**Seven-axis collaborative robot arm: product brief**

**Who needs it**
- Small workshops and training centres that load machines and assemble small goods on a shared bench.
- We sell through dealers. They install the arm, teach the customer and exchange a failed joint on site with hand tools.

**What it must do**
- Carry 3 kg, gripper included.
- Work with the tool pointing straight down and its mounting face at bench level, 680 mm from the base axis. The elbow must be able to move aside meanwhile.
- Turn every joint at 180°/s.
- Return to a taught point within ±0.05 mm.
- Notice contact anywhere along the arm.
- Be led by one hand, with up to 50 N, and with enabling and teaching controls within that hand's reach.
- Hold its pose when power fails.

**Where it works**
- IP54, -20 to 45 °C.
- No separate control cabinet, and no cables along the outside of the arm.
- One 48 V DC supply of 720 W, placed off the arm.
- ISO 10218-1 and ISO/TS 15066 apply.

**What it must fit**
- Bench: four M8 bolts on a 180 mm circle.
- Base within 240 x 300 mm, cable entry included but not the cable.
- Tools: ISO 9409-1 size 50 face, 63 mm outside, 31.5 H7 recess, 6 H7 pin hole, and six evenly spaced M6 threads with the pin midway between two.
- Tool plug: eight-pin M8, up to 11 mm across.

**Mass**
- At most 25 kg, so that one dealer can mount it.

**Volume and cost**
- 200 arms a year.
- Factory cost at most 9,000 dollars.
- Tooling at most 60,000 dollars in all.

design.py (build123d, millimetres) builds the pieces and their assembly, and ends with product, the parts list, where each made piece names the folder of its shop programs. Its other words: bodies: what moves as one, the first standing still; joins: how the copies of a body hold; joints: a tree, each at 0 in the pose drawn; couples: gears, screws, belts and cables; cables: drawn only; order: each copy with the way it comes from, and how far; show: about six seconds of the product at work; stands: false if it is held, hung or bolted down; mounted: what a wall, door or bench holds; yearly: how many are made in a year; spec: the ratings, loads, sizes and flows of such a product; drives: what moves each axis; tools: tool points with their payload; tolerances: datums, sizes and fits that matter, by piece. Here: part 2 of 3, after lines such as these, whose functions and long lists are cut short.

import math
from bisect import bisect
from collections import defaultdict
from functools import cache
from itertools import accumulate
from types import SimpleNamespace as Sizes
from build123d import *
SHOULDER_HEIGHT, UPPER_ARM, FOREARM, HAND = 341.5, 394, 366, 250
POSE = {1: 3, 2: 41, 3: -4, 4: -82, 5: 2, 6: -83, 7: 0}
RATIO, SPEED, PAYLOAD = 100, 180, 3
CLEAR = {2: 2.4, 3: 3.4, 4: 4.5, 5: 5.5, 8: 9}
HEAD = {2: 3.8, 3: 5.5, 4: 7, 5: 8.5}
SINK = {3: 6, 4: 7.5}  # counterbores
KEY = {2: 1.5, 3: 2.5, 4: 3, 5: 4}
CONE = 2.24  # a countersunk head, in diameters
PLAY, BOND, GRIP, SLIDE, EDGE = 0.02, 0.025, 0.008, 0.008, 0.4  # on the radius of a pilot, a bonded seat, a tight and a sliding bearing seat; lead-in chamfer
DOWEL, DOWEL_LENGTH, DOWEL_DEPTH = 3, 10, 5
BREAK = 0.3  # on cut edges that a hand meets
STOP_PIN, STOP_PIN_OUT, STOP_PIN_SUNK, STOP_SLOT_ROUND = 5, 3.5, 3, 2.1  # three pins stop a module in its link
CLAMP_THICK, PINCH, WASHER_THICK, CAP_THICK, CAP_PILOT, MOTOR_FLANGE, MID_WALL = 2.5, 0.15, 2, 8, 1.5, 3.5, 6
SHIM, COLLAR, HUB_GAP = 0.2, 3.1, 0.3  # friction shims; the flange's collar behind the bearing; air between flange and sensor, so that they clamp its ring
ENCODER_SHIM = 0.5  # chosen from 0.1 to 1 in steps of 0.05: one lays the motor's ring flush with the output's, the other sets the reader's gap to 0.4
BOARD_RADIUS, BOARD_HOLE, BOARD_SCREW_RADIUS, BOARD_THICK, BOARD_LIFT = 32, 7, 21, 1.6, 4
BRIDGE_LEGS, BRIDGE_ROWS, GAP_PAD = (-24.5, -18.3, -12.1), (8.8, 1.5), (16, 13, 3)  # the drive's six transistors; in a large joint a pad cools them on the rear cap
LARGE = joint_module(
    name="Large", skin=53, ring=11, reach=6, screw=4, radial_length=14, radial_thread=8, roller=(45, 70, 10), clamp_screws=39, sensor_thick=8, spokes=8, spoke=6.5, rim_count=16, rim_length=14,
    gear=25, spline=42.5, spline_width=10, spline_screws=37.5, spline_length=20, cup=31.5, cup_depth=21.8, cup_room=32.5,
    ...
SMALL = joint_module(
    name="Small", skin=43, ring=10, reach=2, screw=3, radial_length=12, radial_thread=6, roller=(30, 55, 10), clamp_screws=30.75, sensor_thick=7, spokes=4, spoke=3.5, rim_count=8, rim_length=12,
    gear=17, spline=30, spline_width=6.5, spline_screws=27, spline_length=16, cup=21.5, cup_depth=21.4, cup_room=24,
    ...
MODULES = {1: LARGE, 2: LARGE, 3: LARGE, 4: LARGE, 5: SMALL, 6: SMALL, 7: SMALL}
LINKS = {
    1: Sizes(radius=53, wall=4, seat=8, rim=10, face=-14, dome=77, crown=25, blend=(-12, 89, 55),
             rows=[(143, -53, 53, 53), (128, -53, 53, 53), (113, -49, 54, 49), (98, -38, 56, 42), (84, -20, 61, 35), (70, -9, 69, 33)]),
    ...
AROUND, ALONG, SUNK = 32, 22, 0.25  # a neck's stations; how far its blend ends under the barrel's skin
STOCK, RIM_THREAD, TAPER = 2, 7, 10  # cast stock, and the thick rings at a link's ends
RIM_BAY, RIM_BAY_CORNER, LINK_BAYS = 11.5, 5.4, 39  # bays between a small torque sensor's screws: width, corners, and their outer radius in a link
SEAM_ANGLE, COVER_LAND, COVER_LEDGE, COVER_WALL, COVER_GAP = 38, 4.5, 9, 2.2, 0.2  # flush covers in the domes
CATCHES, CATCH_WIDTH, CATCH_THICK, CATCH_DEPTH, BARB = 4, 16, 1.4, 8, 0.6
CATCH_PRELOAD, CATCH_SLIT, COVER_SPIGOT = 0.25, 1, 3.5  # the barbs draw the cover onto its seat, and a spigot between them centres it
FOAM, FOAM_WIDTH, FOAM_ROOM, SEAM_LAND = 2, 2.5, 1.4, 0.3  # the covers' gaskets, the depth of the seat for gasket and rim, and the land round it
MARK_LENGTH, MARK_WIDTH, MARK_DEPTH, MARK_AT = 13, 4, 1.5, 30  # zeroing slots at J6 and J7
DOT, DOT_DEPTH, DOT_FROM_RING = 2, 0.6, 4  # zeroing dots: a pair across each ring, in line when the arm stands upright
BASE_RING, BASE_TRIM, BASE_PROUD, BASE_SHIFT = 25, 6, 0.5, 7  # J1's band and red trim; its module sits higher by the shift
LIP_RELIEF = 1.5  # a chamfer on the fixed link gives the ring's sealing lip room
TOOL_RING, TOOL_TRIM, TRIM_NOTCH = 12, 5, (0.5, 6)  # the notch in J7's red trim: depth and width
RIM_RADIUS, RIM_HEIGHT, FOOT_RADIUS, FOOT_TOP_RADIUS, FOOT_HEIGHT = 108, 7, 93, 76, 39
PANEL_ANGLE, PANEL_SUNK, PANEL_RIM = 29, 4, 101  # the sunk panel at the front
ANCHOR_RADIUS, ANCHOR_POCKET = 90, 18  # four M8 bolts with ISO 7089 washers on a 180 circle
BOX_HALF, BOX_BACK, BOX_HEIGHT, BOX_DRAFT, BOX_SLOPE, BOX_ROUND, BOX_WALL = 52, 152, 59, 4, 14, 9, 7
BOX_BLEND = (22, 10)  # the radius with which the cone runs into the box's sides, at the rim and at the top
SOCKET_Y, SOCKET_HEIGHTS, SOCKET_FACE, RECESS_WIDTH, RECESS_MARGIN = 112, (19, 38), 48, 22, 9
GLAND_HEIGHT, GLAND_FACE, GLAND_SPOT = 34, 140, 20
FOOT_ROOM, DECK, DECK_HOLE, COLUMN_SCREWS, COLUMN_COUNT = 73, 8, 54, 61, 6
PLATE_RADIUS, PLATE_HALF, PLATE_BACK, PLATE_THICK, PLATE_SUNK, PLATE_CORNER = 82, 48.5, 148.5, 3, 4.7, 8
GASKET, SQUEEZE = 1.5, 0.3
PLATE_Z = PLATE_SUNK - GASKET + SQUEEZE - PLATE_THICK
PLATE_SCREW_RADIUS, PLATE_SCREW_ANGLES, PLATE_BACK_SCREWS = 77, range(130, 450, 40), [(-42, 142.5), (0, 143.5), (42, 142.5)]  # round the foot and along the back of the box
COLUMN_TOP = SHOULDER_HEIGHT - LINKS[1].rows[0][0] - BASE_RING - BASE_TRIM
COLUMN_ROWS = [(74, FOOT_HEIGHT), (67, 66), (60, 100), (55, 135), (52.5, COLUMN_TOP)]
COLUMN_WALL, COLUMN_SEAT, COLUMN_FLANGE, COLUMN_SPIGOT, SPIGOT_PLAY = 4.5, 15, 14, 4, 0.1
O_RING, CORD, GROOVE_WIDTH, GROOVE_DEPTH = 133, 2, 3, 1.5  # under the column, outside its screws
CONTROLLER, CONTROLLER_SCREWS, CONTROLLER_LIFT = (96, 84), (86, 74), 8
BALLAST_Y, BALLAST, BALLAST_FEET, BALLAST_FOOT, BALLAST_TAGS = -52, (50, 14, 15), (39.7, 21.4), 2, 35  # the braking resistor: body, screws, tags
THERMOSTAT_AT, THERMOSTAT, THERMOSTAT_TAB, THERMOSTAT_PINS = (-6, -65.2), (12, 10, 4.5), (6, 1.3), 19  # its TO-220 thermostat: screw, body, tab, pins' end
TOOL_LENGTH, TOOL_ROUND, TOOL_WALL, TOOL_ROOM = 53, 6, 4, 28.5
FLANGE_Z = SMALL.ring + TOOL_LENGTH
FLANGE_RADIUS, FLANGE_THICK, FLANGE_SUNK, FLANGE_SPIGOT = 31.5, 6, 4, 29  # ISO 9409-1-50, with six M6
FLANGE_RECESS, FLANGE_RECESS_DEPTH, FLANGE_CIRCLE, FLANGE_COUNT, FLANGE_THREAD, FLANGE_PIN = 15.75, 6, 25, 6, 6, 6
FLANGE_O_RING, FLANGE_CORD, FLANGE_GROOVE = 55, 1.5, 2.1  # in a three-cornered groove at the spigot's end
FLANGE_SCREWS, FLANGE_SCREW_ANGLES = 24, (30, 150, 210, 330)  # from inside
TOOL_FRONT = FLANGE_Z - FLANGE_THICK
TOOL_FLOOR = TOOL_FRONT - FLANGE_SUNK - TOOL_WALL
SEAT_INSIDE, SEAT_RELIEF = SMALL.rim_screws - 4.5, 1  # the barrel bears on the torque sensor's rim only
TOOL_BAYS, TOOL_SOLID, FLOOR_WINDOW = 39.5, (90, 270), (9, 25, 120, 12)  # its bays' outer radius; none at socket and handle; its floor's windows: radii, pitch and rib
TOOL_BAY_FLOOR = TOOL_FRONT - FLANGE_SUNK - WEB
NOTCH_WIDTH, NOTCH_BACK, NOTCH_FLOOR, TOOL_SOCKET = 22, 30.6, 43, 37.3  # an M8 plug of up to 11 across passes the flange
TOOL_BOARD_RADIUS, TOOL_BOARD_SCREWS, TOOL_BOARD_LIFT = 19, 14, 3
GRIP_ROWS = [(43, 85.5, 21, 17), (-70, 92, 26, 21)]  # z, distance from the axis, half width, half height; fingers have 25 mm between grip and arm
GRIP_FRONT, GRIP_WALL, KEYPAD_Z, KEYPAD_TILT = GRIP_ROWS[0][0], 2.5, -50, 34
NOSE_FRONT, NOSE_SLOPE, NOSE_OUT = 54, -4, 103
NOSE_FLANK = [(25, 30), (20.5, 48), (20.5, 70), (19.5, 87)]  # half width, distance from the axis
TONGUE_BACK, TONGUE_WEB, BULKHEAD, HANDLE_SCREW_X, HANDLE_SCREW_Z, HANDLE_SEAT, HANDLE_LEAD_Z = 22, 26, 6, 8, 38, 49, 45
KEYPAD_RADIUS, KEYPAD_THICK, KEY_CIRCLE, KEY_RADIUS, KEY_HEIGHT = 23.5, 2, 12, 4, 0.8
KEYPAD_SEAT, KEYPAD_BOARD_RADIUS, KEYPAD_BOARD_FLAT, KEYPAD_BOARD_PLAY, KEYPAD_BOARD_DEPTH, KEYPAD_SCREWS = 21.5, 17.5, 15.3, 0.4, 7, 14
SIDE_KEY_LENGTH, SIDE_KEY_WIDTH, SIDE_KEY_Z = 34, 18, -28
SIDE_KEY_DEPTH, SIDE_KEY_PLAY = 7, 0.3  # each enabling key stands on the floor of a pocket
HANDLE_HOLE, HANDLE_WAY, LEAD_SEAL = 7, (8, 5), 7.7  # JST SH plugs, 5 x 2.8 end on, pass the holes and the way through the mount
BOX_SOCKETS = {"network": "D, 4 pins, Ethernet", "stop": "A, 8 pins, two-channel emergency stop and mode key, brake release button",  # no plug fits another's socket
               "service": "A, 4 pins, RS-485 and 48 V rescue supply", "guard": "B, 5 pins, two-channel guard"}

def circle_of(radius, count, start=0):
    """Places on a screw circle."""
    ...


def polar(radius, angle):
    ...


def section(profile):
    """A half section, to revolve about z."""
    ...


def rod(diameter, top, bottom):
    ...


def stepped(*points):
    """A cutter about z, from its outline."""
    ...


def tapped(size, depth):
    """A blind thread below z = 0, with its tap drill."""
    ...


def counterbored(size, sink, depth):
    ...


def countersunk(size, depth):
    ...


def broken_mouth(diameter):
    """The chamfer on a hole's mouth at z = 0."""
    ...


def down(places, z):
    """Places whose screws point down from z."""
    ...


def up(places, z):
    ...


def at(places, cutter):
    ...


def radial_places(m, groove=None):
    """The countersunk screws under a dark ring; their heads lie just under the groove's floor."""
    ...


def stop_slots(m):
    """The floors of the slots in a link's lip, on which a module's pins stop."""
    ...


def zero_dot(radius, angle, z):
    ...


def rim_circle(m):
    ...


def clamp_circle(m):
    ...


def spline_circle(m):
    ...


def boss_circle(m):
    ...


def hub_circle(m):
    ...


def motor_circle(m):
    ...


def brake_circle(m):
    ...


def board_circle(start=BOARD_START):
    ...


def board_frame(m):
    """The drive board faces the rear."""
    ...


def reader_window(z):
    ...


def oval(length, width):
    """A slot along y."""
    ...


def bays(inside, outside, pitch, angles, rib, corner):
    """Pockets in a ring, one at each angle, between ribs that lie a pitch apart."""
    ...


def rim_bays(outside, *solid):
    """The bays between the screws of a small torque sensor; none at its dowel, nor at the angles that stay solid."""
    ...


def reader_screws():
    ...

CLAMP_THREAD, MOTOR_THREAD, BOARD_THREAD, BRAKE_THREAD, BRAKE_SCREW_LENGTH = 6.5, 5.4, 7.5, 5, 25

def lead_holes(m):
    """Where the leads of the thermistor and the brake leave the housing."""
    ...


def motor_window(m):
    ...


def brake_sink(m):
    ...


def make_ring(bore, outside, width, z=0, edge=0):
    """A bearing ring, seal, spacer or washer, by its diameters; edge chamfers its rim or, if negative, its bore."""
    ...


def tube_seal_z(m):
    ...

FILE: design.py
def make_gap_pad():
    """Self-adhesive; drawn as the drive's transistors squeeze it."""
    with BuildPart() as pad:
        with Locations((BRIDGE_LEGS[1], sum(BRIDGE_ROWS) / 2, -BOARD_LIFT)):
            Box(*GAP_PAD, align=(Align.CENTER, Align.CENTER, Align.MIN))
    return pad.part


def make_ballast():
    """A wire-wound resistor in an aluminium case, with two feet and two tags."""
    with BuildPart() as resistor:
        Box(*BALLAST, align=(Align.CENTER, Align.CENTER, Align.MIN))
        with BuildSketch():
            with Locations(ballast_screws(0)):
                Rectangle(10, 7.8)
                Circle(1.6, mode=Mode.SUBTRACT)
        extrude(amount=BALLAST_FOOT)
        with Locations((0, 0, BALLAST[2] / 2)):
            Cylinder(1.2, 2 * BALLAST_TAGS, rotation=(0, 90, 0))
    return resistor.part


def make_cap_screw(size, length):
    with BuildPart() as screw:
        add(stepped((HEAD[size] / 2, size), (HEAD[size] / 2, 0), (size / 2, 0), (size / 2, -length)))
        with BuildSketch(Plane.XY.offset(size)):
            RegularPolygon(KEY[size] / 2, 6, major_radius=False)
        extrude(amount=-0.55 * size, mode=Mode.SUBTRACT)
    return screw.part


def make_countersunk_screw(size, length):
    with BuildPart() as screw:
        add(stepped((CONE * size / 2, 0), (size / 2, (1 - CONE) * size / 2), (size / 2, -length)))
        with BuildSketch():
            RegularPolygon(KEY[size] / 2 - 0.25, 6, major_radius=False)
        extrude(amount=-0.44 * size, mode=Mode.SUBTRACT)
    return screw.part


def make_button_screw(size, length):
    with BuildPart() as screw:
        add(stepped((0.4 * size, 0.55 * size), (0.87 * size, 0.22 * size), (0.95 * size, 0.08 * size), (0.95 * size, 0), (size / 2, 0), (size / 2, -length)))
        with BuildSketch(Plane.XY.offset(0.55 * size)):
            RegularPolygon(KEY[size] / 2 - 0.25, 6, major_radius=False)
        extrude(amount=-0.35 * size, mode=Mode.SUBTRACT)
    return screw.part


def make_tapping_screw(size, length):
    with BuildPart() as screw:
        add(stepped((0.62 * size, 0.83 * size), (0.95 * size, 0.48 * size), (0.95 * size, 0), (size / 2, 0), (size / 2, 0.8 * size - length), (0.1 * size, -length)))
    return screw.part


def make_dowel(size):
    with BuildPart() as dowel:
        Cylinder(size / 2, DOWEL_LENGTH, align=(Align.CENTER, Align.CENTER, Align.MIN))
    return dowel.part


def make_o_ring(bore, cord):
    with BuildPart() as ring:
        Torus((bore + cord) / 2, cord / 2)
    return ring.part


def make_lead_seal():
    """Slit; it grips and seals the handle's two leads where they leave the tool barrel."""
    with BuildPart() as seal:
        with BuildSketch():
            Circle(LEAD_SEAL / 2)
            SlotOverall(3.1, 1.5, mode=Mode.SUBTRACT)
        extrude(amount=-5)
    return seal.part


SOCKET_THREAD, SOCKET_HEIGHT, GLAND_THREAD = 5.5, 5, 8


def make_socket():
    """M8 panel socket to IEC 61076-2-104."""
    with BuildPart() as socket:
        add(stepped((4.5, SOCKET_HEIGHT), (4.5, 2), (5, 2), (5, 0), (4, 0), (4, -SOCKET_THREAD)))
        with BuildSketch(Plane.XY.offset(SOCKET_HEIGHT)):
            Circle(3.7)
            Circle(2.7, mode=Mode.SUBTRACT)
        extrude(amount=-4, mode=Mode.SUBTRACT)
    return socket.part


def make_gland():
    with BuildPart() as gland:
        add(stepped((6, 22), (8, 17), (8.4, 16), (8.4, 5.5), (6, 5.5), (6, -GLAND_THREAD)))
        with BuildSketch():
            RegularPolygon(7.5, 6, major_radius=False)
        extrude(amount=3.5)
        Hole(3.25)
    return gland.part


# ================================================================ links
def on_barrel(k, turn, y):
    """A point just under a barrel's skin; past the dome's edge, y runs on over the dome."""
    lean, radius = max(y - k.dome, 0) / k.crown, k.radius - SUNK
    return Vector(radius * math.cos(lean) * math.sin(turn), min(y, k.dome) + (k.crown - SUNK) * math.sin(lean), radius * math.cos(lean) * math.cos(turn))


def neck_line(k, angle):
    """Even stations along one line of a neck: square off the roll joint, through the rows, and tangent onto the barrel."""
    across, along, (y0, y1, turn) = math.cos(angle), math.sin(angle), k.blend
    landing, near = (on_barrel(k, math.radians(turn) * across * f, (y0 + y1) / 2 + (y1 - y0) / 2 * along * f) for f in (1, 0.98))
    points = [*(Vector(half * across, (a + b) / 2 + (b - a) / 2 * along, z) for z, a, b, half in k.rows), landing]
    chords = [b - a for a, b in zip(points, points[1:])]
    ways = [Vector(0, 0, -1), *((a.normalized() * b.length + b.normalized() * a.length).normalized() for a, b in zip(chords, chords[1:])), (landing - near).normalized()]
    run, line = [0, *accumulate(chord.length for chord in chords)], []
    for station in range(ALONG + 1):
        s = run[-1] * station / ALONG
        i = min(bisect(run, s), len(chords)) - 1
        h = chords[i].length
        t = (s - run[i]) / h
        line.append(points[i] + chords[i] * (t * t * (3 - 2 * t)) + ways[i] * (h * t * (1 - t) ** 2) + ways[i + 1] * (h * t * t * (t - 1)))
    return line


def neck(k, wall=0):
    """The loft from a link's roll joint to its barrel; with a wall, the room inside it."""
    angles = [2 * math.pi * i / AROUND for i in range(AROUND)]
    lines = [neck_line(k, angle) for angle in angles]
    rows = []
    for j in range(ALONG + 1):
        row = []
        for i, line in enumerate(lines):
            lengthwise = line[min(j + 1, ALONG)] - line[j - 1] if j else Vector(0, 0, -1)
            row.append(line[j] - lengthwise.cross(lines[(i + 1) % AROUND][j] - lines[i - 1][j]).normalized() * wall)
        rows.append(row)
    rows.append([Vector(10 * math.cos(a), sum(k.blend[:2]) / 2 + 10 * math.sin(a), 0) for a in angles])
    *loops, root = [Wire([Edge.make_spline(row, periodic=True, parameters=list(range(AROUND + 1)))]) for row in rows]
    return Solid(Shell([Face(loops[0]), *Shell.make_loft(loops).faces(), *Shell.make_loft([loops[-1], root], True).faces(), Face(root)])).fix()


def barrel(k, wall=0):
    """The domed barrel on a link's pitch axis; with a wall, the room inside it."""
    with BuildPart() as body:
        with BuildSketch(Plane(origin=(0, 0, 0), x_dir=(0, 0, -1), z_dir=(1, 0, 0))):
            with BuildLine():
                Polyline((0, k.dome + k.crown - wall), (0, k.face), (k.radius - wall, k.face), (k.radius - wall, k.dome))
                EllipticalCenterArc((0, k.dome), k.radius - wall, k.crown - wall, start_angle=0, arc_size=90)
            make_face()
        revolve(axis=Axis.Y)
    return body.part


def seam(k):
    """Radius and y of the seam round a dome cover, and the radius of the hole under it."""
    radius, rise = polar(k.radius, SEAM_ANGLE)[0], polar(k.crown, SEAM_ANGLE)[1]
    return radius, k.dome + rise, round(radius - COVER_LAND)


def cover_seat(k):
    """The radius of the recess in which a cover's rim and gasket lie."""
    return round(seam(k)[0] - SEAM_LAND, 1)


def motor_end(n):
    """The frame of the module that link n holds."""
    k = LINKS[n]
    return Pos(0, k.face, 0) * Rot(90, 0, 0) if n % 2 else Pos(0, 0, k.rows[0][0] + (TOOL_SHIFT if n == 6 else 0))


def sensor_end(n):
    """The frame of the module that drives link n."""
    k, ring = LINKS[n], MODULES[n].ring
    return Pos(0, 0, k.rows[0][0] + ring + (BASE_SKIRT if n == 1 else 0)) * Rot(180, 0, 0) if n % 2 else Pos(0, k.face - ring, 0) * Rot(-90, 0, 0)


def cover_end(n):
    return Pos(0, seam(LINKS[n])[1], 0) * Rot(-90, 0, 0)


TOOL_SHIFT = TOOL_RING + TOOL_TRIM - SMALL.ring
BASE_SKIRT = BASE_RING + BASE_TRIM - BASE_SHIFT - LARGE.ring


def lip_root(n):
    """Where link n's skin ends, in the frame of the module that it holds."""
    return -TOOL_SHIFT if n == 6 else 0


@cache
def link_skin(n):
    with BuildPart() as skin:
        add(barrel(LINKS[n]))
        add(neck(LINKS[n]))
    return skin.part


@cache
def link_room(n):
    """The cored room, with the thick rings at both ends and under the cover left standing."""
    k, held, driver = LINKS[n], MODULES[n + 1], MODULES[n]
    seat, rim = -k.seat, driver.sensor_front + k.rim
    with BuildPart() as room:
        add(neck(k, k.wall))
        if n % 2 == 0:  # the neck's room keeps clear of the sensor's seat
            with Locations(sensor_end(n)):
                Box(2 * k.radius, 2 * k.radius + 2, 2 * rim, mode=Mode.SUBTRACT)
        add(barrel(k, k.wall))
        add(cover_end(n) * rod(2 * k.radius, k.crown, -COVER_LEDGE), mode=Mode.SUBTRACT)
        add(motor_end(n) * Solid.revolve(section([(held.body - STOCK, 1), (held.skin, 1), (held.skin, seat - TAPER), (held.body - STOCK, seat)]), 360, Axis.Z), mode=Mode.SUBTRACT)
        add(sensor_end(n) * Solid.revolve(section([(driver.rim_screws - 4.5, 0), (driver.skin, 0), (driver.skin, rim + TAPER / 2), (driver.rim_screws - 4.5, rim)]), 360, Axis.Z), mode=Mode.SUBTRACT)
    return room.part


def motor_bore(m, seat):
    """The bore that takes a module's gear housing."""
    end = m.ring - 0.5
    return stepped((m.body + 1.5, end + 1), (m.body, end - 0.5), (m.body, -seat - TAPER / 2))


def sensor_bore(m, mouth):
    """The skirt that takes a torque sensor."""
    return stepped((m.skirt + 1.5, mouth - 1), (m.skirt, mouth + 0.5), (m.skirt, m.sensor_front))


def cover_bore(k):
    """The hole under a cover, with the seat for its rim and gasket before it and the catches' bevel behind it."""
    hole, seat, bevel = seam(k)[2], cover_seat(k), COVER_LEDGE - CATCH_DEPTH + 1
    return stepped((seat, 1), (seat, -FOAM_ROOM), (hole, -FOAM_ROOM), (hole, -CATCH_DEPTH), (hole + bevel, -CATCH_DEPTH - bevel))


def sensor_holes(m):
    return at(up(rim_circle(m), m.sensor_front), tapped(3, RIM_THREAD)) + at(up([(m.rim_screws, 0)], m.sensor_front), rod(DOWEL, 0, -DOWEL_DEPTH))


def skirt_mouth(n):
    return MODULES[n].ring + (BASE_SKIRT if n == 1 else 0)


def zero_slot_floor(m, angle):
    return Plane(origin=(*polar(m.skin - MARK_DEPTH, angle), MARK_AT), x_dir=(0, 0, 1), z_dir=(*polar(1, angle), 0))


def zero_slot(m, angle):
    with BuildPart() as slot:
        with BuildSketch(zero_slot_floor(m, angle)):
            SlotOverall(MARK_LENGTH, MARK_WIDTH)
        extrude(amount=2 * MARK_DEPTH)
    return slot.part


def link_dots(n):
    """The zeroing dots beside the ring of the joint that drives link n, and of the one that it holds."""
    return [sensor_end(n) * zero_dot(MODULES[n].skin, 180, skirt_mouth(n) + DOT_FROM_RING), motor_end(n) * zero_dot(MODULES[n + 1].skin, 180, lip_root(n) - DOT_FROM_RING)]


def make_link(n):
    """A cored casting: a domed barrel on the pitch axis, a waisted neck and a sleeve on the roll axis."""
    k, held, driver = LINKS[n], MODULES[n + 1], MODULES[n]
    with BuildPart() as link:
        add(link_skin(n))
        add(motor_end(n) * stepped((held.groove, held.ring - 0.5, LIP_RELIEF), (held.groove, lip_root(n) - 1)))  # the lip under the dark ring
        add(cover_end(n) * rod(2 * k.radius, k.crown, 0), mode=Mode.SUBTRACT)
        add(link_room(n), mode=Mode.SUBTRACT)
        add(cover_end(n) * cover_bore(k), mode=Mode.SUBTRACT)
        add(motor_end(n) * motor_bore(held, k.seat), mode=Mode.SUBTRACT)
        add(sensor_end(n) * sensor_bore(driver, skirt_mouth(n)), mode=Mode.SUBTRACT)
        if driver is SMALL:
            extrude(sensor_end(n) * Pos(0, 0, driver.sensor_front) * rim_bays(LINK_BAYS), k.rim + TAPER / 2, mode=Mode.SUBTRACT)
        add([motor_end(n) * hole for hole in at(radial_places(held), countersunk(held.screw, 9))], mode=Mode.SUBTRACT)
        extrude(motor_end(n) * stop_slots(held), held.ring, mode=Mode.SUBTRACT)
        add([sensor_end(n) * hole for hole in sensor_holes(driver)], mode=Mode.SUBTRACT)
        add(at(link_dots(n), rod(DOT, 1, -DOT_DEPTH)), mode=Mode.SUBTRACT)
        if n == 6:
            add(sensor_end(n) * zero_slot(driver, 180), mode=Mode.SUBTRACT)
    return link.part

def make_dome_cover(n):
    """Lies flush in the dome, on a square rim round its gasket. Its four catches are ramped both ways, so that a suction cup draws it off."""
    k = LINKS[n]
    _, y, hole = seam(k)
    rise, rim, out, hook = y - k.dome, cover_seat(k) - COVER_GAP, hole - COVER_GAP, CATCH_PRELOAD - CATCH_DEPTH - BARB
    with BuildPart() as cover:
        with BuildSketch(Plane.XZ):
            with Locations((0, -rise)):
                Ellipse(k.radius, k.crown)
            Rectangle(rim, k.crown, align=Align.MIN, mode=Mode.INTERSECT)
            with BuildSketch(Plane.XY, mode=Mode.SUBTRACT):
                with Locations((0, -rise)):
                    Ellipse(k.radius - COVER_WALL, k.crown - COVER_WALL)
                Rectangle(out - CATCH_THICK, k.crown, align=Align.MIN, mode=Mode.INTERSECT)
        revolve(axis=Axis.Z)
        revolve(section([(out - CATCH_THICK, 0), (out, 0), (out, hook + BARB + COVER_GAP), (hole + BARB, hook), (hole + BARB, hook - 0.3),
                         (out, hook - 1.8), (out - CATCH_THICK, hook - 1.8)]), Axis.Z)
        with BuildSketch(Plane.XY.offset(-COVER_SPIGOT)):
            Circle(k.radius)
            with PolarLocations(hole, CATCHES, 45):
                Rectangle(10, CATCH_WIDTH, mode=Mode.SUBTRACT)
        extrude(amount=hook, mode=Mode.SUBTRACT)
        with BuildSketch():
            with PolarLocations(hole, CATCHES, 45), GridLocations(0, CATCH_WIDTH + CATCH_SLIT, 1, 2):
                Rectangle(10, CATCH_SLIT)
        extrude(amount=-COVER_SPIGOT, mode=Mode.SUBTRACT)
        with BuildSketch():
            Circle(rim)
            Circle(hole + FOAM_WIDTH + COVER_GAP, mode=Mode.SUBTRACT)
        extrude(amount=-FOAM_ROOM)
    return cover.part


def make_cover_gasket(n):
    """Closed-cell foam"""
    hole = seam(LINKS[n])[2]
    return make_ring(2 * hole, 2 * (hole + FOAM_WIDTH), FOAM)


def lip_profile(inside, outside, width, hug):
    """A cone that leans inward from a ring's rim: the rim, the tip's two edges, the root, and the step where the ring leaves its seat.
    The free wall behind it flares, as the rim gets only half of the stretch."""
    rim, along = Vector(outside + STRETCH / 2, width - LIP_ROOT), Vector(-LIP_REACH, LIP_ROOT + WIPE)
    under = Vector(-along.Y, along.X).normalized() * LIP_THICK
    root = rim + under + along * ((LIP_THICK + under.X) / LIP_REACH)
    return [tuple(p)[:2] for p in (rim, rim + along, rim + along + under, root, Vector(outside - LIP_THICK, hug + 0.6), Vector(inside, hug))]


def make_band(inside, outside, width, hug=None, notch=None):
    """A rubber ring, as moulded. A joint's ring hugs the fixed link over its screws; its lip and the free wall behind it bend, and lie on the turning link with about 4 N."""
    edge = [(outside, hug - 1), *lip_profile(inside, outside, width, hug)] if hug else [(outside, width, 0.2), (inside, width)]
    with BuildPart() as band:
        revolve(section([(inside, 0), (outside, 0, 0.2), *edge]), Axis.Z)
        if notch:
            with Locations((-outside, 0)):
                Box(2 * notch[0], notch[1], 3 * width, mode=Mode.SUBTRACT)
    return band.part


def moulded(seat, skin, stretch):
    """The whole section is moulded further in, so that it lies flush with the skin once it is stretched onto its seat."""
    return seat - stretch, skin - stretch


BASE_GROOVE, BASE_HUG = LARGE.skin - 1, 15
WIPE, LIP, LIP_THICK, LIP_ROOT, LIP_REACH = 0.3, 5, 0.95, 0.5, 1.8  # a lip is moulded past the turning link's face by the wipe
STRETCH, HUG = 0.6, 0.2  # on the radius of the joint rings and the trim rings
BANDS = {**{f"{m.name} joint ring": (*moulded(m.groove, m.skin, STRETCH), m.ring, m.ring - LIP) for m in (LARGE, SMALL)},
         "Base joint ring": (*moulded(BASE_GROOVE, LARGE.skin + BASE_PROUD, STRETCH), BASE_RING, BASE_HUG),
         "Base trim ring": (*moulded(BASE_GROOVE, LARGE.skin + BASE_PROUD, HUG), BASE_TRIM),
         "Tool joint ring": (*moulded(SMALL.groove, SMALL.skin, STRETCH), TOOL_RING, TOOL_RING - LIP),
         "Tool trim ring": (*moulded(SMALL.groove, SMALL.skin, HUG), TOOL_TRIM, None, TRIM_NOTCH)}


# ================================================================ base
def rear_box(inset=0):
    """The connector box behind the column; with an inset, the room in it."""
    half, back, top = BOX_HALF - inset, BOX_BACK - 1.7 * inset, BOX_HEIGHT - inset
    lean, slope = (top * math.tan(math.radians(angle)) for angle in (BOX_DRAFT, BOX_SLOPE))
    with BuildPart() as box:
        with BuildSketch():
            Polygon((-half, 0), (half, 0), (half, back), (-half, back), align=None)
        with BuildSketch(Plane.XY.offset(top)):
            Polygon((lean - half, 0), (half - lean, 0), (half - lean, back - slope), (lean - half, back - slope), align=None)
        loft(ruled=True)
        fillet([e for e in box.edges() if e.center().Y > 1 and e.center().Z > 1], BOX_ROUND - inset / 2)
    return box.part


def box_blend():
    """The cove between the cone and the box's right side; its edges end just under both."""
    with BuildPart() as cove:
        for z, cone, radius in zip((RIM_HEIGHT, FOOT_HEIGHT), (FOOT_RADIUS, FOOT_TOP_RADIUS), BOX_BLEND):
            x = BOX_HALF - z * math.tan(math.radians(BOX_DRAFT)) - SUNK + radius
            centre = Vector(x, math.sqrt((cone - SUNK + radius) ** 2 - x ** 2))
            on_box, on_cone = centre - Vector(radius, 0), centre.normalized() * (cone - SUNK)
            with BuildSketch(Plane.XY.offset(z)):
                with BuildLine():
                    RadiusArc(on_cone, on_box, radius)
                    Polyline(on_box, Vector(on_box.X - 1, on_cone.Y), on_cone)
                make_face()
        loft(ruled=True)
    return cove.part


def foot_skin():
    with BuildPart() as skin:
        revolve(section([(0, 0), (RIM_RADIUS, 0), (RIM_RADIUS - 0.3, RIM_HEIGHT, 1.5), (FOOT_RADIUS, RIM_HEIGHT), (FOOT_TOP_RADIUS, FOOT_HEIGHT), (0, FOOT_HEIGHT)]), Axis.Z)
        panel = section([(PANEL_RIM, 0), (RIM_RADIUS + 5, 0), (RIM_RADIUS + 5, FOOT_HEIGHT), (FOOT_TOP_RADIUS - PANEL_SUNK, FOOT_HEIGHT),
                         (FOOT_RADIUS - PANEL_SUNK, RIM_HEIGHT - 1), (PANEL_RIM - 0.3, RIM_HEIGHT - 1)])
        revolve(Rot(0, 0, -90 - PANEL_ANGLE) * panel, Axis.Z, 2 * PANEL_ANGLE, mode=Mode.SUBTRACT)
        add(rear_box() - rod(2 * SADDLE, BOX_HEIGHT + 1, FOOT_HEIGHT))
        add([box_blend(), box_blend().mirror(Plane.YZ)])
    return skin.part


def foot_room():
    under = FOOT_HEIGHT - DECK
    with BuildPart() as room:
        add(rear_box(BOX_WALL) - stepped((SADDLE + BOX_WALL, BOX_HEIGHT), (SADDLE + BOX_WALL - 1, under)))
        add(stepped((FOOT_ROOM - 3, under), (FOOT_ROOM, 0)))
    return room.part


SADDLE = COLUMN_ROWS[0][0] + 0.3


def plate_outline(play=0):
    with BuildSketch() as outline:
        Circle(PLATE_RADIUS - play)
        Rectangle(2 * (PLATE_HALF - play), PLATE_BACK - play, align=(Align.CENTER, Align.MIN))
        fillet(outline.vertices().filter_by(lambda v: v.Y > 10), PLATE_CORNER)
    return outline.sketch


def anchors():
    return circle_of(ANCHOR_RADIUS, 4, 45)


def column_circle():
    return circle_of(COLUMN_SCREWS, COLUMN_COUNT)


def side_frames():
    """The floors of the two socket panels."""
    return [Pos(side * SOCKET_FACE, SOCKET_Y, 0) * Rot(0, side * 90, 0) for side in (1, -1)]


def socket_places():
    return [Pos(0, 0, z) * frame for frame in side_frames() for z in SOCKET_HEIGHTS]


def socket_panel():
    with BuildSketch() as panel:
        RectangleRounded(SOCKET_HEIGHTS[1] - SOCKET_HEIGHTS[0] + 2 * RECESS_MARGIN, RECESS_WIDTH, 4.5)
    return panel.sketch


GLAND_PLACE = Pos(0, GLAND_FACE, GLAND_HEIGHT) * Rot(-90, 0, 0)
PLATE_SCREWS = [polar(PLATE_SCREW_RADIUS, angle) for angle in PLATE_SCREW_ANGLES] + PLATE_BACK_SCREWS
PLATE_THREAD, COLUMN_THREAD, SOLE_EDGE = 7, 10, 0.5


def make_foot():
    """The flange on the bench, with the connector box cast on."""
    with BuildPart() as foot:
        add(foot_skin())
        add(foot_room(), mode=Mode.SUBTRACT)
        extrude(plate_outline(), PLATE_SUNK, mode=Mode.SUBTRACT)
        chamfer(foot.faces().sort_by(Axis.Z)[0].outer_wire().edges(), SOLE_EDGE)
        add(stepped((DECK_HOLE + 0.5, FOOT_HEIGHT), (DECK_HOLE, FOOT_HEIGHT - 0.5), (DECK_HOLE, 0)), mode=Mode.SUBTRACT)
        add(at(down(anchors(), RIM_HEIGHT), stepped((ANCHOR_POCKET / 2, FOOT_HEIGHT), (ANCHOR_POCKET / 2, -0.5), (CLEAR[8] / 2, -0.5), (CLEAR[8] / 2, -RIM_HEIGHT))), mode=Mode.SUBTRACT)
        add(at(up(anchors(), 0), broken_mouth(CLEAR[8])), mode=Mode.SUBTRACT)
        add(at(down(column_circle(), FOOT_HEIGHT), rod(CLEAR[5], 0, -DECK)), mode=Mode.SUBTRACT)
        add(at(up(PLATE_SCREWS, PLATE_SUNK), tapped(3, PLATE_THREAD)), mode=Mode.SUBTRACT)
        for frame in side_frames():
            extrude(Pos(0, 0, sum(SOCKET_HEIGHTS) / 2) * frame * socket_panel(), BOX_WALL, mode=Mode.SUBTRACT)
        add(at(socket_places(), rod(8, 0, -BOX_WALL - 2)), mode=Mode.SUBTRACT)
        add(GLAND_PLACE * stepped((GLAND_SPOT / 2, 10), (GLAND_SPOT / 2, 0), (6, 0), (6, -12)), mode=Mode.SUBTRACT)
    return foot.part


def column_body(wall=0):
    """The flared column; with a wall, the room inside it."""
    rows = [(r - wall, z) for r, z in COLUMN_ROWS]
    with BuildPart() as body:
        with BuildSketch(Plane.XZ):
            with BuildLine():
                Spline(*rows)
                Polyline(rows[-1], (0, COLUMN_TOP), (0, FOOT_HEIGHT), rows[0])
            make_face()
        revolve(axis=Axis.Z)
    return body.part


def column_skin():
    """The column, with the pad that carries the connector box's roof on to it."""
    with BuildPart() as skin:
        add(column_body())
        add(rear_box() & stepped((COLUMN_ROWS[0][0] - 0.4, BOX_HEIGHT + 1), (COLUMN_ROWS[0][0] - 0.1, FOOT_HEIGHT)))
    return skin.part


def column_room():
    flange, neck_z = FOOT_HEIGHT + COLUMN_FLANGE, COLUMN_TOP - 2
    with BuildPart() as room:
        add(column_body(COLUMN_WALL))
        add(stepped((LARGE.body - STOCK, COLUMN_TOP), (LARGE.body - STOCK, neck_z), (LARGE.skin + 1, neck_z - TAPER), (SADDLE, flange + 2 * TAPER),
                    (DECK_HOLE - 4, flange), (DECK_HOLE - 4, FOOT_HEIGHT)), mode=Mode.INTERSECT)
    return room.part


BASE_FRAME = Pos(0, 0, COLUMN_TOP + BASE_SHIFT)
COLUMN_DOT = zero_dot(COLUMN_ROWS[-1][0] + 0.2, 0, COLUMN_TOP - DOT_FROM_RING)


def column_lip_profile():
    """In the J1 module's coordinates: thick under the screws, and thin where it backs the band."""
    top, step = BASE_RING + BASE_TRIM - BASE_SHIFT - 0.5, LARGE.ring - 0.5
    return [(BASE_GROOVE, -BASE_SHIFT - 1), (BASE_GROOVE, top, LIP_RELIEF), (LARGE.skirt + 0.3, top), (LARGE.skirt + 0.3, step), (0, step), (0, -BASE_SHIFT - 1)]


def make_column():
    with BuildPart() as column:
        add(column_skin())
        revolve(BASE_FRAME * section(column_lip_profile()), Axis.Z)
        revolve(section([(0, FOOT_HEIGHT), (DECK_HOLE - SPIGOT_PLAY, FOOT_HEIGHT), (DECK_HOLE - SPIGOT_PLAY, FOOT_HEIGHT - COLUMN_SPIGOT, 0.6), (0, FOOT_HEIGHT - COLUMN_SPIGOT)]), Axis.Z)
        add(column_room(), mode=Mode.SUBTRACT)
        add(rod(2 * (DECK_HOLE - 4), FOOT_HEIGHT + 1, 0), mode=Mode.SUBTRACT)
        add(BASE_FRAME * motor_bore(LARGE, COLUMN_SEAT), mode=Mode.SUBTRACT)
        add([BASE_FRAME * hole for hole in at(radial_places(LARGE, BASE_GROOVE), countersunk(4, 9))], mode=Mode.SUBTRACT)
        extrude(BASE_FRAME * stop_slots(LARGE), STOP_PIN + STOP_PIN_SUNK, mode=Mode.SUBTRACT)
        add(COLUMN_DOT * rod(DOT, 1, -DOT_DEPTH), mode=Mode.SUBTRACT)
        add(at(up(column_circle(), FOOT_HEIGHT), tapped(5, COLUMN_THREAD)), mode=Mode.SUBTRACT)
        add(make_ring(O_RING, O_RING + 2 * GROOVE_WIDTH, GROOVE_DEPTH, FOOT_HEIGHT), mode=Mode.SUBTRACT)
    return column.part


def controller_screws():
    return [(x * CONTROLLER_SCREWS[0] / 2, y * CONTROLLER_SCREWS[1] / 2) for x in (-1, 1) for y in (-1, 1)]


def ballast_screws(y=BALLAST_Y):
    return [(side * BALLAST_FEET[0] / 2, y + side * BALLAST_FEET[1] / 2) for side in (-1, 1)]


STANDOFF_HOLE, PLATE_PLAY = 4.2, 0.4


def make_base_plate():
    """Closes the foot, carries the controller and cools the braking resistor"""
    with BuildPart() as plate:
        extrude(plate_outline(PLATE_PLAY), PLATE_THICK)
        add(at(up(PLATE_SCREWS, 0), countersunk(3, PLATE_THICK)), mode=Mode.SUBTRACT)
        with Locations(controller_screws()):
            Hole(STANDOFF_HOLE / 2)
        add(at(down([*ballast_screws(), THERMOSTAT_AT], 0), rod(3, PLATE_THICK, 0)), mode=Mode.SUBTRACT)
    return plate.part


def make_base_gasket():
    """Seals the plate to the foot"""
    with BuildPart() as gasket:
        with BuildSketch():
            add(plate_outline(PLATE_PLAY))
            Circle(FOOT_ROOM, mode=Mode.SUBTRACT)
            with Locations((0, (GLAND_FACE - 1) / 2)):
                RectangleRounded(2 * (BOX_HALF - BOX_WALL), GLAND_FACE - 1, 5, mode=Mode.SUBTRACT)
            with Locations(PLATE_SCREWS):
                Circle(CLEAR[3] / 2, mode=Mode.SUBTRACT)
        extrude(amount=GASKET)
    return gasket.part


def make_controller_board():
    with BuildPart() as board:
        with BuildSketch():
            RectangleRounded(*CONTROLLER, 4)
            with Locations(controller_screws()):
                Circle(1.6, mode=Mode.SUBTRACT)
        extrude(amount=BOARD_THICK)
    return board.part


# ================================================================ tool end
def tool_barrel_profile():
    m, seat = SMALL, TOOL_FRONT - FLANGE_SUNK
    return [(FLANGE_SPIGOT, TOOL_FRONT, EDGE), (m.skin, TOOL_FRONT), (m.skin, m.ring, 0.3), (m.skirt, m.ring, 0.5), (m.skirt, m.sensor_front),
            (SEAT_INSIDE, m.sensor_front), (SEAT_INSIDE, m.sensor_front + SEAT_RELIEF), (TOOL_ROOM, m.sensor_front + SEAT_RELIEF),
            (TOOL_ROOM, TOOL_FLOOR), (6, TOOL_FLOOR), (6, seat), (FLANGE_SPIGOT, seat)]


def flange_screws():
    return [polar(FLANGE_SCREWS, angle) for angle in FLANGE_SCREW_ANGLES]


def tool_board_screws():
    return circle_of(TOOL_BOARD_SCREWS, 2)


def handle_screws():
    return [Pos(x, -HANDLE_SEAT, HANDLE_SCREW_Z) * Rot(90, 0, 0) for x in (-HANDLE_SCREW_X, HANDLE_SCREW_X)]


def socket_notch():
    with BuildSketch() as notch:
        with Locations((0, NOTCH_BACK + 10)):
            RectangleRounded(NOTCH_WIDTH, 20, 3.5)
    return notch.sketch


def tool_room():
    """The barrel's room is milled wider, but for a flat behind the socket's notch"""
    with BuildSketch() as room:
        Circle(SEAT_INSIDE + 0.5)
        with Locations((0, TOOL_ROOM - 0.5)):
            Rectangle(2 * SMALL.skin, SMALL.skin, align=(Align.CENTER, Align.MIN), mode=Mode.SUBTRACT)
        fillet(room.vertices().group_by(Axis.Y)[-1], RIM_BAY_CORNER)
    return room.sketch


def floor_windows():
    inside, outside, pitch, rib = FLOOR_WINDOW
    return bays(inside, outside, pitch, TOOL_SOLID, rib, SMALL.bay_corner)


LEAD_WAY, LEAD_WAY_END, TOOL_SOCKET_THREAD = 4, 36.5, 6
TOOL_DOT = zero_dot(SMALL.skin, 0, SMALL.ring + DOT_FROM_RING)
HANDLE_LEAD = Pos(0, -SMALL.skin, HANDLE_LEAD_Z) * Rot(90, 0, 0)


def make_tool_barrel():
    with BuildPart() as body:
        revolve(section(tool_barrel_profile()), Axis.Z)
        fillet(body.edges().filter_by(GeomType.CIRCLE).group_by(Axis.Z)[-1].sort_by(SortBy.RADIUS)[-1], TOOL_ROUND)
        extrude(Pos(0, 0, SMALL.sensor_front) * tool_room(), TOOL_FLOOR - SMALL.sensor_front, mode=Mode.SUBTRACT)
        extrude(Pos(0, 0, SMALL.sensor_front) * rim_bays(TOOL_BAYS, *TOOL_SOLID), TOOL_BAY_FLOOR - SMALL.sensor_front, mode=Mode.SUBTRACT)
        extrude(Pos(0, 0, TOOL_FLOOR) * floor_windows(), TOOL_WALL, mode=Mode.SUBTRACT)
        extrude(Pos(0, 0, NOTCH_FLOOR) * socket_notch(), TOOL_LENGTH, mode=Mode.SUBTRACT)
        add(Pos(0, TOOL_SOCKET, NOTCH_FLOOR) * tapped(8, TOOL_SOCKET_THREAD), mode=Mode.SUBTRACT)
        with BuildSketch(Plane.XY.offset(SMALL.sensor_front)):  # a way for the socket's lead
            SlotCenterPoint((0, TOOL_ROOM + 1), (0, LEAD_WAY_END), 5)
        extrude(amount=LEAD_WAY, mode=Mode.SUBTRACT)
        add(sensor_holes(SMALL), mode=Mode.SUBTRACT)
        add(at(down(flange_screws(), TOOL_FLOOR), rod(CLEAR[4], TOOL_WALL, 0)), mode=Mode.SUBTRACT)
        add(at(down(tool_board_screws(), TOOL_FLOOR), rod(3, TOOL_WALL, 0)), mode=Mode.SUBTRACT)
        add(at(handle_screws(), rod(4, 0, TOOL_ROOM - 3 - HANDLE_SEAT)), mode=Mode.SUBTRACT)
        add(HANDLE_LEAD * rod(HANDLE_HOLE, 1, TOOL_ROOM - 1 - SMALL.skin), mode=Mode.SUBTRACT)
        add([zero_slot(SMALL, 0), TOOL_DOT * rod(DOT, 1, -DOT_DEPTH)], mode=Mode.SUBTRACT)
    return body.part


def tool_flange_profile():
    seat, floor = TOOL_FRONT - FLANGE_SUNK, FLANGE_Z - FLANGE_RECESS_DEPTH
    return [(0, floor), (FLANGE_RECESS, floor), (FLANGE_RECESS, FLANGE_Z, 0.5), (FLANGE_RADIUS, FLANGE_Z, 0.5), (FLANGE_RADIUS, TOOL_FRONT + 0.2, BREAK),
            (FLANGE_SPIGOT - PLAY, TOOL_FRONT + 0.2), (FLANGE_SPIGOT - PLAY, seat, FLANGE_GROOVE), (0, seat)]


FLANGE_SCREW_THREAD, TOOL_THREAD, FLANGE_PIN_DEPTH = 7, 6.5, 7  # all blind, so that no hole passes the O-ring by


def make_tool_flange():
    """ISO 9409-1-50: six M6 and a 6 H7 pin hole round a 31.5 H7 recess."""
    with BuildPart() as flange:
        revolve(section(tool_flange_profile()), Axis.Z)
        add(at(down(circle_of(FLANGE_CIRCLE, FLANGE_COUNT), FLANGE_Z), tapped(FLANGE_THREAD, TOOL_THREAD)), mode=Mode.SUBTRACT)
        with Locations((0, -FLANGE_CIRCLE, FLANGE_Z)):
            Hole(FLANGE_PIN / 2, FLANGE_PIN_DEPTH)
            add(broken_mouth(FLANGE_PIN), mode=Mode.SUBTRACT)
        add(at(down(circle_of(FLANGE_CIRCLE, FLANGE_COUNT), FLANGE_Z), broken_mouth(FLANGE_THREAD)), mode=Mode.SUBTRACT)
        add(at(up(flange_screws(), TOOL_FRONT - FLANGE_SUNK), tapped(4, FLANGE_SCREW_THREAD)), mode=Mode.SUBTRACT)
    return flange.part


def make_tool_board():
    with BuildPart() as board:
        with BuildSketch():
            Circle(TOOL_BOARD_RADIUS)
            with Locations(tool_board_screws()):
                Circle(1.6, mode=Mode.SUBTRACT)
        extrude(amount=BOARD_THICK)
    return board.part


def grip_row(z):
    """The grip's distance from the axis, half width and half height at z."""
    front, back = GRIP_ROWS
    return [a + (b - a) * (z - front[0]) / (back[0] - front[0]) for a, b in zip(front[1:], back[1:])]


def grip_oval(z, inset=0):
    axis, wide, high = grip_row(z)
    with BuildSketch(Plane.XY.offset(z)) as oval:
        with Locations((0, -axis)):
            Ellipse(wide - inset, high - inset)
    return oval.sketch


GRIP_SCREWS, GRIP_LEAD, GRIP_END, INSERT = [(0, -79), (-8.5, -91.5), (8.5, -91.5)], 88, GRIP_ROWS[1][0], (4, 5, 8)


def make_handle_mount():
    """The handle's nose, with a tongue for the grip and a way for its lead."""
    flank = [(x, -y) for x, y in NOSE_FLANK]
    with BuildPart() as mount:
        with BuildSketch(Plane.XY.offset(GRIP_FRONT + 0.2)):
            with BuildLine():
                outline = Spline(*flank, (0, -NOSE_OUT), *[(-x, y) for x, y in reversed(flank)])
                Line(outline @ 1, outline @ 0)
            make_face()
        extrude(amount=FLANGE_Z - GRIP_FRONT, dir=(0, 0, 1))
        split(bisect_by=Plane(Pos(0, -SMALL.skin, NOSE_FRONT) * Rot(NOSE_SLOPE, 0, 0)), keep=Keep.BOTTOM)
        extrude(Pos(0, 0, 1) * grip_oval(GRIP_FRONT, GRIP_WALL + 0.25), TONGUE_BACK - GRIP_FRONT - 1)
        with Locations((0, -SMALL.skin - 13, GRIP_FRONT + 1)):
            Box(TONGUE_WEB, 46, GRIP_FRONT + 1 - TONGUE_BACK, align=(Align.CENTER, Align.CENTER, Align.MAX))
        add(rod(2 * SMALL.skin, FLANGE_Z + 1, 0), mode=Mode.SUBTRACT)
        add(at(handle_screws(), stepped((SINK[4] / 2, 62), (SINK[4] / 2, 0), (CLEAR[4] / 2, 0), (CLEAR[4] / 2, -12))), mode=Mode.SUBTRACT)
        extrude(HANDLE_LEAD * Pos(0, 0, -2) * oval(*HANDLE_WAY), 36, mode=Mode.SUBTRACT)
        extrude(Pos(0, 5 - GRIP_LEAD, HANDLE_LEAD_Z + HANDLE_WAY[0] / 2 + 0.2) * oval(HANDLE_WAY[0] + 10.4, HANDLE_WAY[1] + 0.4), -14, mode=Mode.SUBTRACT)  # room to turn the plug
        extrude(Pos(0, -GRIP_LEAD, TONGUE_BACK) * oval(*HANDLE_WAY), HANDLE_LEAD_Z - TONGUE_BACK, mode=Mode.SUBTRACT)
        add(at(up(GRIP_SCREWS, TONGUE_BACK), rod(INSERT[1], 0, -INSERT[2] - 1.5)), mode=Mode.SUBTRACT)
    return mount.part


KEYPAD_FRAME = Pos(0, -grip_row(KEYPAD_Z)[0], KEYPAD_Z) * Rot(180 - KEYPAD_TILT, 0, 0)
SIDE_KEYS = {name: Pos(side * grip_row(SIDE_KEY_Z)[1], -grip_row(SIDE_KEY_Z)[0], SIDE_KEY_Z) * Rot(0, side * 90, 0) for name, side in (("right key", 1), ("left key", -1))}


def keypad_screws():
    return [polar(KEYPAD_SCREWS, angle) for angle in (225, 315)]


def key_places():
    return [(0, 0), *circle_of(KEY_CIRCLE, 4)]


def keypad_board_outline(play=0):
    """Its flats leave a wall to the pockets of the enabling keys."""
    with BuildSketch() as outline:
        Circle(KEYPAD_BOARD_RADIUS + play)
        Rectangle(2 * (KEYPAD_BOARD_FLAT + play), 2 * KEYPAD_RADIUS, mode=Mode.INTERSECT)
    return outline.sketch


def make_handle_grip():
    """An oval tube that widens to the rear, where it is cut aslant for the keypad."""
    bulkhead = TONGUE_BACK - BULKHEAD
    with BuildPart() as room:
        loft([grip_oval(bulkhead, GRIP_WALL), grip_oval(GRIP_END, GRIP_WALL)])
        split(bisect_by=Plane(KEYPAD_FRAME).offset(-KEYPAD_BOARD_DEPTH - 7), keep=Keep.BOTTOM)
        loft([grip_oval(0, 9), grip_oval(GRIP_END, 10)])
        with BuildSketch(*(Plane(frame).offset(-SIDE_KEY_DEPTH - GRIP_WALL) for frame in SIDE_KEYS.values())):
            SlotOverall(SIDE_KEY_LENGTH + 2 * GRIP_WALL, SIDE_KEY_WIDTH + 2 * GRIP_WALL)
        extrude(amount=2 * SIDE_KEY_DEPTH, mode=Mode.SUBTRACT)
    with BuildPart() as grip:
        loft([grip_oval(GRIP_FRONT), grip_oval(GRIP_END)])
        split(bisect_by=Plane(KEYPAD_FRAME), keep=Keep.BOTTOM)
        add(room.part, mode=Mode.SUBTRACT)
        extrude(grip_oval(GRIP_FRONT, GRIP_WALL), TONGUE_BACK - GRIP_FRONT, mode=Mode.SUBTRACT)
        add(KEYPAD_FRAME * stepped((KEYPAD_SEAT + 1, 1), (KEYPAD_SEAT - 1, 1 - KEYPAD_THICK)), mode=Mode.SUBTRACT)
        extrude(KEYPAD_FRAME * keypad_board_outline(KEYPAD_BOARD_PLAY), -KEYPAD_BOARD_DEPTH, mode=Mode.SUBTRACT)
        add([KEYPAD_FRAME * hole for hole in at(down(keypad_screws(), -KEYPAD_BOARD_DEPTH), rod(1.75, 0, -5.5))], mode=Mode.SUBTRACT)
        with Locations((0, -SMALL.skin - 22, TONGUE_BACK)):
            Box(TONGUE_WEB + 0.5, 29, GRIP_FRONT, align=(Align.CENTER, Align.CENTER, Align.MIN), mode=Mode.SUBTRACT)
        add(at(up(GRIP_SCREWS, GRIP_END), counterbored(4, bulkhead - GRIP_END, TONGUE_BACK - GRIP_END)), mode=Mode.SUBTRACT)
        add(Pos(0, -GRIP_LEAD, TONGUE_BACK) * rod(HANDLE_HOLE, 0, -BULKHEAD), mode=Mode.SUBTRACT)
        with BuildSketch(*(Plane(frame).offset(-SIDE_KEY_DEPTH) for frame in SIDE_KEYS.values())):
            SlotOverall(SIDE_KEY_LENGTH + 2 * SIDE_KEY_PLAY, SIDE_KEY_WIDTH + 2 * SIDE_KEY_PLAY)
        extrude(amount=2 * SIDE_KEY_DEPTH, mode=Mode.SUBTRACT)
        add(at(SIDE_KEYS.values(), rod(HANDLE_HOLE, 0, -SIDE_KEY_DEPTH - GRIP_WALL - 1)), mode=Mode.SUBTRACT)
    return grip.part


def make_keypad():
    """A rubber mat with five keys; a stud under each reaches its switch, and its rim lies on the grip's end."""
    with BuildPart() as pad:
        add(stepped((KEYPAD_RADIUS - 0.6, 1), (KEYPAD_RADIUS - 0.05, 0.5), (KEYPAD_RADIUS - 0.05, 0), (KEYPAD_SEAT - 0.05, 0), (KEYPAD_SEAT - 1.05, 1 - KEYPAD_THICK)))
        add(at(down(key_places(), 1), stepped((KEY_RADIUS - 0.5, KEY_HEIGHT), (KEY_RADIUS, 0))))
        add(at(down(key_places(), 1 - KEYPAD_THICK), stepped((1.7, 0), (1.5, -KEY_STUD))))
    return pad.part


SWITCH_HEIGHT, KEY_GAP = 2.5, 0.3
KEY_STUD = KEYPAD_BOARD_DEPTH - BOARD_THICK - SWITCH_HEIGHT - KEY_GAP + 1 - KEYPAD_THICK


def make_keypad_board():
    with BuildPart() as board:
        with BuildSketch():
            add(keypad_board_outline())
            with Locations(keypad_screws()):
                Circle(1.2, mode=Mode.SUBTRACT)
        extrude(amount=BOARD_THICK)
    return board.part


def make_enabling_key():
    """Case and rubber cap are one piece"""
    with BuildPart() as key:
        with BuildSketch(Plane.XY.offset(-SIDE_KEY_DEPTH)):
            SlotOverall(SIDE_KEY_LENGTH, SIDE_KEY_WIDTH)
        extrude(amount=SIDE_KEY_DEPTH + 0.6)
        fillet(key.edges().group_by(Axis.Z)[-1], 2)
    return key.part


# ================================================================ where everything lies
AXES = {0: Location(), 1: Pos(0, 0, SHOULDER_HEIGHT) * Rot(0, 0, POSE[1])}

for n, reach in ((2, UPPER_ARM), (4, FOREARM), (6, HAND)):
    AXES[n] = AXES[n - 1] * Rot(0, POSE[n], 0)
    AXES[n + 1] = AXES[n] * Pos(0, 0, reach) * Rot(0, 0, POSE[n + 1])
LINK_FRAME = {n: AXES[n] * (Rot(0, 180, 0) if n % 2 else Rot(0, 0, 180)) for n in LINKS}
FIXED = {1: BASE_FRAME, **{n + 1: LINK_FRAME[n] * motor_end(n) for n in LINKS}}  # a module's housing
TURNING = {**{n: LINK_FRAME[n] * sensor_end(n) for n in LINKS}, 7: AXES[7] * Pos(0, 0, -FLANGE_Z)}  # and its output
BODY = ["base", *(f"link {n}" for n in range(1, 8))]
LINK_NAME = {1: "Shoulder link", 2: "Upper arm link", 3: "Elbow link", 4: "Forearm link", 5: "Wrist link", 6: "Hand link"}
FLIP = Rot(180, 0, 0)

places, bodies, joins, order = defaultdict(list), {name: [] for name in BODY}, [], []
drives, couples, cables = [], [], []


def point(frame, *spot):
    return [round(v, 4) for v in (frame * Pos(*spot)).position]


def way(frame, *direction):
    return [round(v, 6) for v in (frame * Pos(*direction)).position - frame.position]


def put(piece, body, frame, spots=(Location(),)):
    """Places copies of a piece on a body, and gives their names."""
    places[piece] += [frame * spot for spot in spots]
    names = [f"{piece}-{len(places[piece]) - i}" for i in reversed(range(len(spots)))]
    bodies.setdefault(body, []).extend(names)
    return names


def step(copies, frame, side, travel):
    """Copies come in along a frame's z, from its plus or minus side."""
    return {"put": copies, "from": way(frame, 0, 0, side), "travel": travel}


def screws(piece, body, frame, spots, travel=30):
    return step(put(piece, body, frame, spots), frame * spots[0], 1, travel)


def group(name, first, *steps):
    order.append({"group": name, "steps": [{"put": first}, *steps]})
    return ["@" + name]


def join(how, a, b):
    joins.extend([one, b[0], how] for one in a)


def ball_bearing(number, inside, outside, frame, z, shaft, seat):
    inner, outer = (put(f"Bearing {number} {ring} ring", body, frame, [Pos(0, 0, z)]) for ring, body in (("inner", inside), ("outer", outside)))
    join("press", inner, shaft)
    join("press", outer, seat)
    return inner + outer


def turned_board(n):
    """The drive board's axes, as they turn with the output."""
    a, b = FIXED[n], TURNING[n]
    return b * Rot(0, 0, 0 if Plane(a).x_dir.dot(Plane(b).x_dir) > 0 else 180) * board_frame(MODULES[n])


def build_module(n):
    """Places joint n's module, and builds it aside as a group."""
    m, a, b = MODULES[n], FIXED[n], TURNING[n]
    still, moving, spinning = BODY[n - 1], BODY[n], f"J{n} rotor"
    own = lambda piece, body, frame, spots=(Location(),): put(f"{m.name} {piece}", body, frame, spots)
    cap_screw = lambda size, length: f"Cap screw M{size}x{length}"

    flange, tube, cup = (own(piece, moving, b) for piece in ("output flange", "cable tube", "flexspline"))
    plate_z = m.cup_z - m.boss_thick - WASHER_THICK
    join("glue", tube, flange)
    output = group(f"J{n} output", flange, step(tube, b, -1, 20), step(own("flexspline shim", moving, b), b, -1, 120), step(cup, b, -1, 130),
                   step(own("flexspline plate", moving, b, [Pos(0, 0, plate_z)]), b, -1, 120), screws(cap_screw(m.screw, m.boss_length), moving, b, up(boss_circle(m), plate_z), 45),
                   step(own("hub shim", moving, b, [Pos(0, 0, m.roller_back - SHIM)]), b, 1, 15))

    cap, seal = own("front cap", still, a), own("shaft seal", still, a, [Pos(0, 0, m.spline_back - 4.5)])
    shaft, rotor, wave = (own(piece, spinning, a) for piece in ("motor shaft", "motor rotor", "wave generator"))
    join("press", seal, cap)
    join("glue", rotor + wave, shaft)
    tube_seal = own("tube seal", spinning, a, [Pos(0, 0, tube_seal_z(m))])
    join("press", tube_seal, wave)
    can, rear_z = own("motor housing", still, a), m.rear_bearing_z
    spindle = group(f"J{n} shaft", shaft, step(rotor, a, 1, 50), step(ball_bearing(m.rear_bearing, spinning, still, a, rear_z, shaft, can), a, -1, 30))
    # A tube anvil backs the front bearing's inner ring through the empty seal seat while the shaft is pressed in; the shaft's ring and the seal follow over a fitting sleeve.
    drive_in = group(f"J{n} input", cap, step(ball_bearing(m.front_bearing, spinning, still, a, m.front_bearing_z, shaft, cap), a, -1, 10),
                     {"put": own("snap ring", still, a), "in_place": "opened"}, step(spindle, a, -1, 30), {"put": own("shaft ring", spinning, a), "in_place": "opened"},
                     step(seal, a, 1, 20), step(wave, a, 1, 15), step(tube_seal, a, 1, 10))

    stator = own("motor stator", still, a)
    windings = own("motor winding", still, a, [Pos(0, 0, m.stack_front), Pos(0, 0, m.stack_back) * FLIP])
    sleeves = [screws("Lead sleeve", still, a, [hole * Pos(0, 0, m.stator + 0.2 - m.can)], 8) for hole in lead_holes(m)]
    join("glue", stator, can)
    sleeves.append(screws("Motor lead sleeve", still, a, [motor_window(m) * Pos(0, 0, m.stator + 0.2 - m.can)], 8))
    join("press", [sleeve["put"][0] for sleeve in sleeves], can)
    motor = group(f"J{n} motor", can, step(own("wave washer", still, a, [Pos(0, 0, m.washer_z)]), a, 1, 45), step(stator + windings, a, 1, 40), *sleeves)

    rear_cap, sleeve = own("rear cap", still, a), put("Encoder sleeve", still, a, [reader_window(m.floor_back)])
    join("press", sleeve, rear_cap)
    rear = group(f"J{n} rear cap", rear_cap, step(ball_bearing(m.tube_bearing, moving, still, a, m.tube_bearing_z, tube, rear_cap), a, 1, 15),
                 step(put("Reader shim", still, a, [Pos(0, 0, m.floor_front)]), a, 1, 15), step(own("encoder reader", still, a), a, 1, 15),
                 screws(cap_screw(2, 8), still, a, up(reader_screws(), m.floor_back)), step(sleeve, a, -1, 10))

    housing, sensor, gauges = own("gear housing", still, a), own("torque sensor", moving, b), own("strain gauges", moving, b)
    roller = [name for ring, body in (("inner", moving), ("outer", still)) for name in own(f"crossed roller bearing {ring} ring", body, a, [Pos(0, 0, m.roller_back)])]
    brake = own("brake body", still, a) + own("brake hub", spinning, a) + own("brake disc", spinning, a)
    fast_ring, slow_ring = own("motor encoder ring", spinning, a), own("output encoder ring", moving, b)
    board, board_grommet = (put(piece, still, a, [board_frame(m)]) for piece in ("Drive board", "Board grommet"))
    grommet = own("harness grommet", moving, turned_board(n), [Pos(0, 0, m.board_z - m.sensor_front)])
    pads = put("Gap pad", still, a, [board_frame(m)]) if m is LARGE else []
    join("glue", pads, rear_cap)
    join("glue", gauges, sensor)
    join("press", fast_ring, shaft)
    join("press", slow_ring, tube)
    join("press", grommet, sensor)
    drives.append({"joint": f"J{n}", "by": stator + rotor, "rated": m.rated, "peak": m.peak, "speed": SPEED, "brake": True})
    couples.append({"follows": spinning, "drive": f"J{n}", "ratio": -RATIO, "between": wave + cup, "unit": True})
    return group(
        f"J{n} module", housing, step(roller, a, 1, 15), step(own("bearing clamp", still, a, [Pos(0, 0, m.roller_front)]), a, 1, 10),
        screws("Button screw M3x8", still, a, down(clamp_circle(m), m.roller_front + CLAMP_THICK)),
        step(output, a, -1, 45), step(own("hub shim", moving, b, [Pos(0, 0, m.roller_front)]), b, 1, 10),
        step(sensor, b, 1, 15), screws(cap_screw(m.screw, 20), moving, b, down(hub_circle(m), m.sensor_front - m.screw - 0.5)), step(gauges, b, 1, 5),
        step(own("circular spline", still, a), a, -1, 100), step(drive_in, a, -1, 100),
        screws(cap_screw(m.screw, m.spline_length), still, a, up(spline_circle(m), m.cap_back + m.screw + 0.5)),
        step(motor, a, -1, 80), screws(cap_screw(3, 8), still, a, up(motor_circle(m), m.cap_back - MOTOR_FLANGE)),
        step(brake, a, -1, 40), step(own("ring shim", spinning, a, [Pos(0, 0, m.hub_back - ENCODER_SHIM)]), a, -1, 25),
        step(fast_ring, a, -1, 25), step(slow_ring, a, -1, 20), step(rear, a, -1, 20),
        screws(cap_screw(3, BRAKE_SCREW_LENGTH), still, a, up(brake_circle(m), m.floor_back + brake_sink(m))),
        *(step([pad], a, -1, 10) for pad in pads), step(put("Drive board spacer", still, a, down(board_circle(), m.board_z)), a, -1, 10), step(board, a, -1, 15),
        screws(cap_screw(3, 12), still, a, up(board_circle(), m.board_z - BOARD_THICK)), step(board_grommet, a, -1, 10), step(grommet, b, 1, 15))


def build_base():
    o, floor = Location(), PLATE_Z
    plate, studs = put("Base plate", "base", o, [Pos(0, 0, floor)]), put("Clinch standoff", "base", o, down(controller_screws(), floor))
    join("press", studs, plate)
    tray = group("controller", plate, step(studs, o, -1, 12), step(put("Braking resistor", "base", o, [Pos(0, BALLAST_Y, floor + PLATE_THICK)]), o, 1, 20),
                 screws("Button screw M3x5", "base", o, down(ballast_screws(), floor + PLATE_THICK + BALLAST_FOOT)),
                 step(put("Resistor thermostat", "base", o, down([THERMOSTAT_AT], floor + PLATE_THICK)), o, 1, 10),
                 screws("Button screw M3x4", "base", o, down([THERMOSTAT_AT], floor + PLATE_THICK + THERMOSTAT_TAB[1])),
                 step(put("Controller board", "base", o, [Pos(0, 0, floor + CONTROLLER_LIFT)]), o, 1, 10),
                 screws("Cap screw M3x8", "base", o, down(controller_screws(), floor + CONTROLLER_LIFT + BOARD_THICK)))
    return group("pedestal", put("Foot", "base", o), step(put("Column O-ring", "base", o, [Pos(0, 0, FOOT_HEIGHT + GROOVE_DEPTH / 2)]), o, 1, 30),
                 step(put("Column", "base", o), o, 1, 30), screws("Cap screw M5x16", "base", o, up(column_circle(), FOOT_HEIGHT - DECK), 50),
                 *(screws(f"{name.capitalize()} socket", "base", o, [place]) for name, place in zip(BOX_SOCKETS, socket_places())),
                 screws("Cable gland", "base", o, [GLAND_PLACE]), step(put("Base gasket", "base", o, [Pos(0, 0, floor + PLATE_THICK - SQUEEZE / 2)]), o, -1, 10),
                 step(tray, o, -1, 30), screws("Countersunk screw M3x10", "base", o, up(PLATE_SCREWS, floor)))
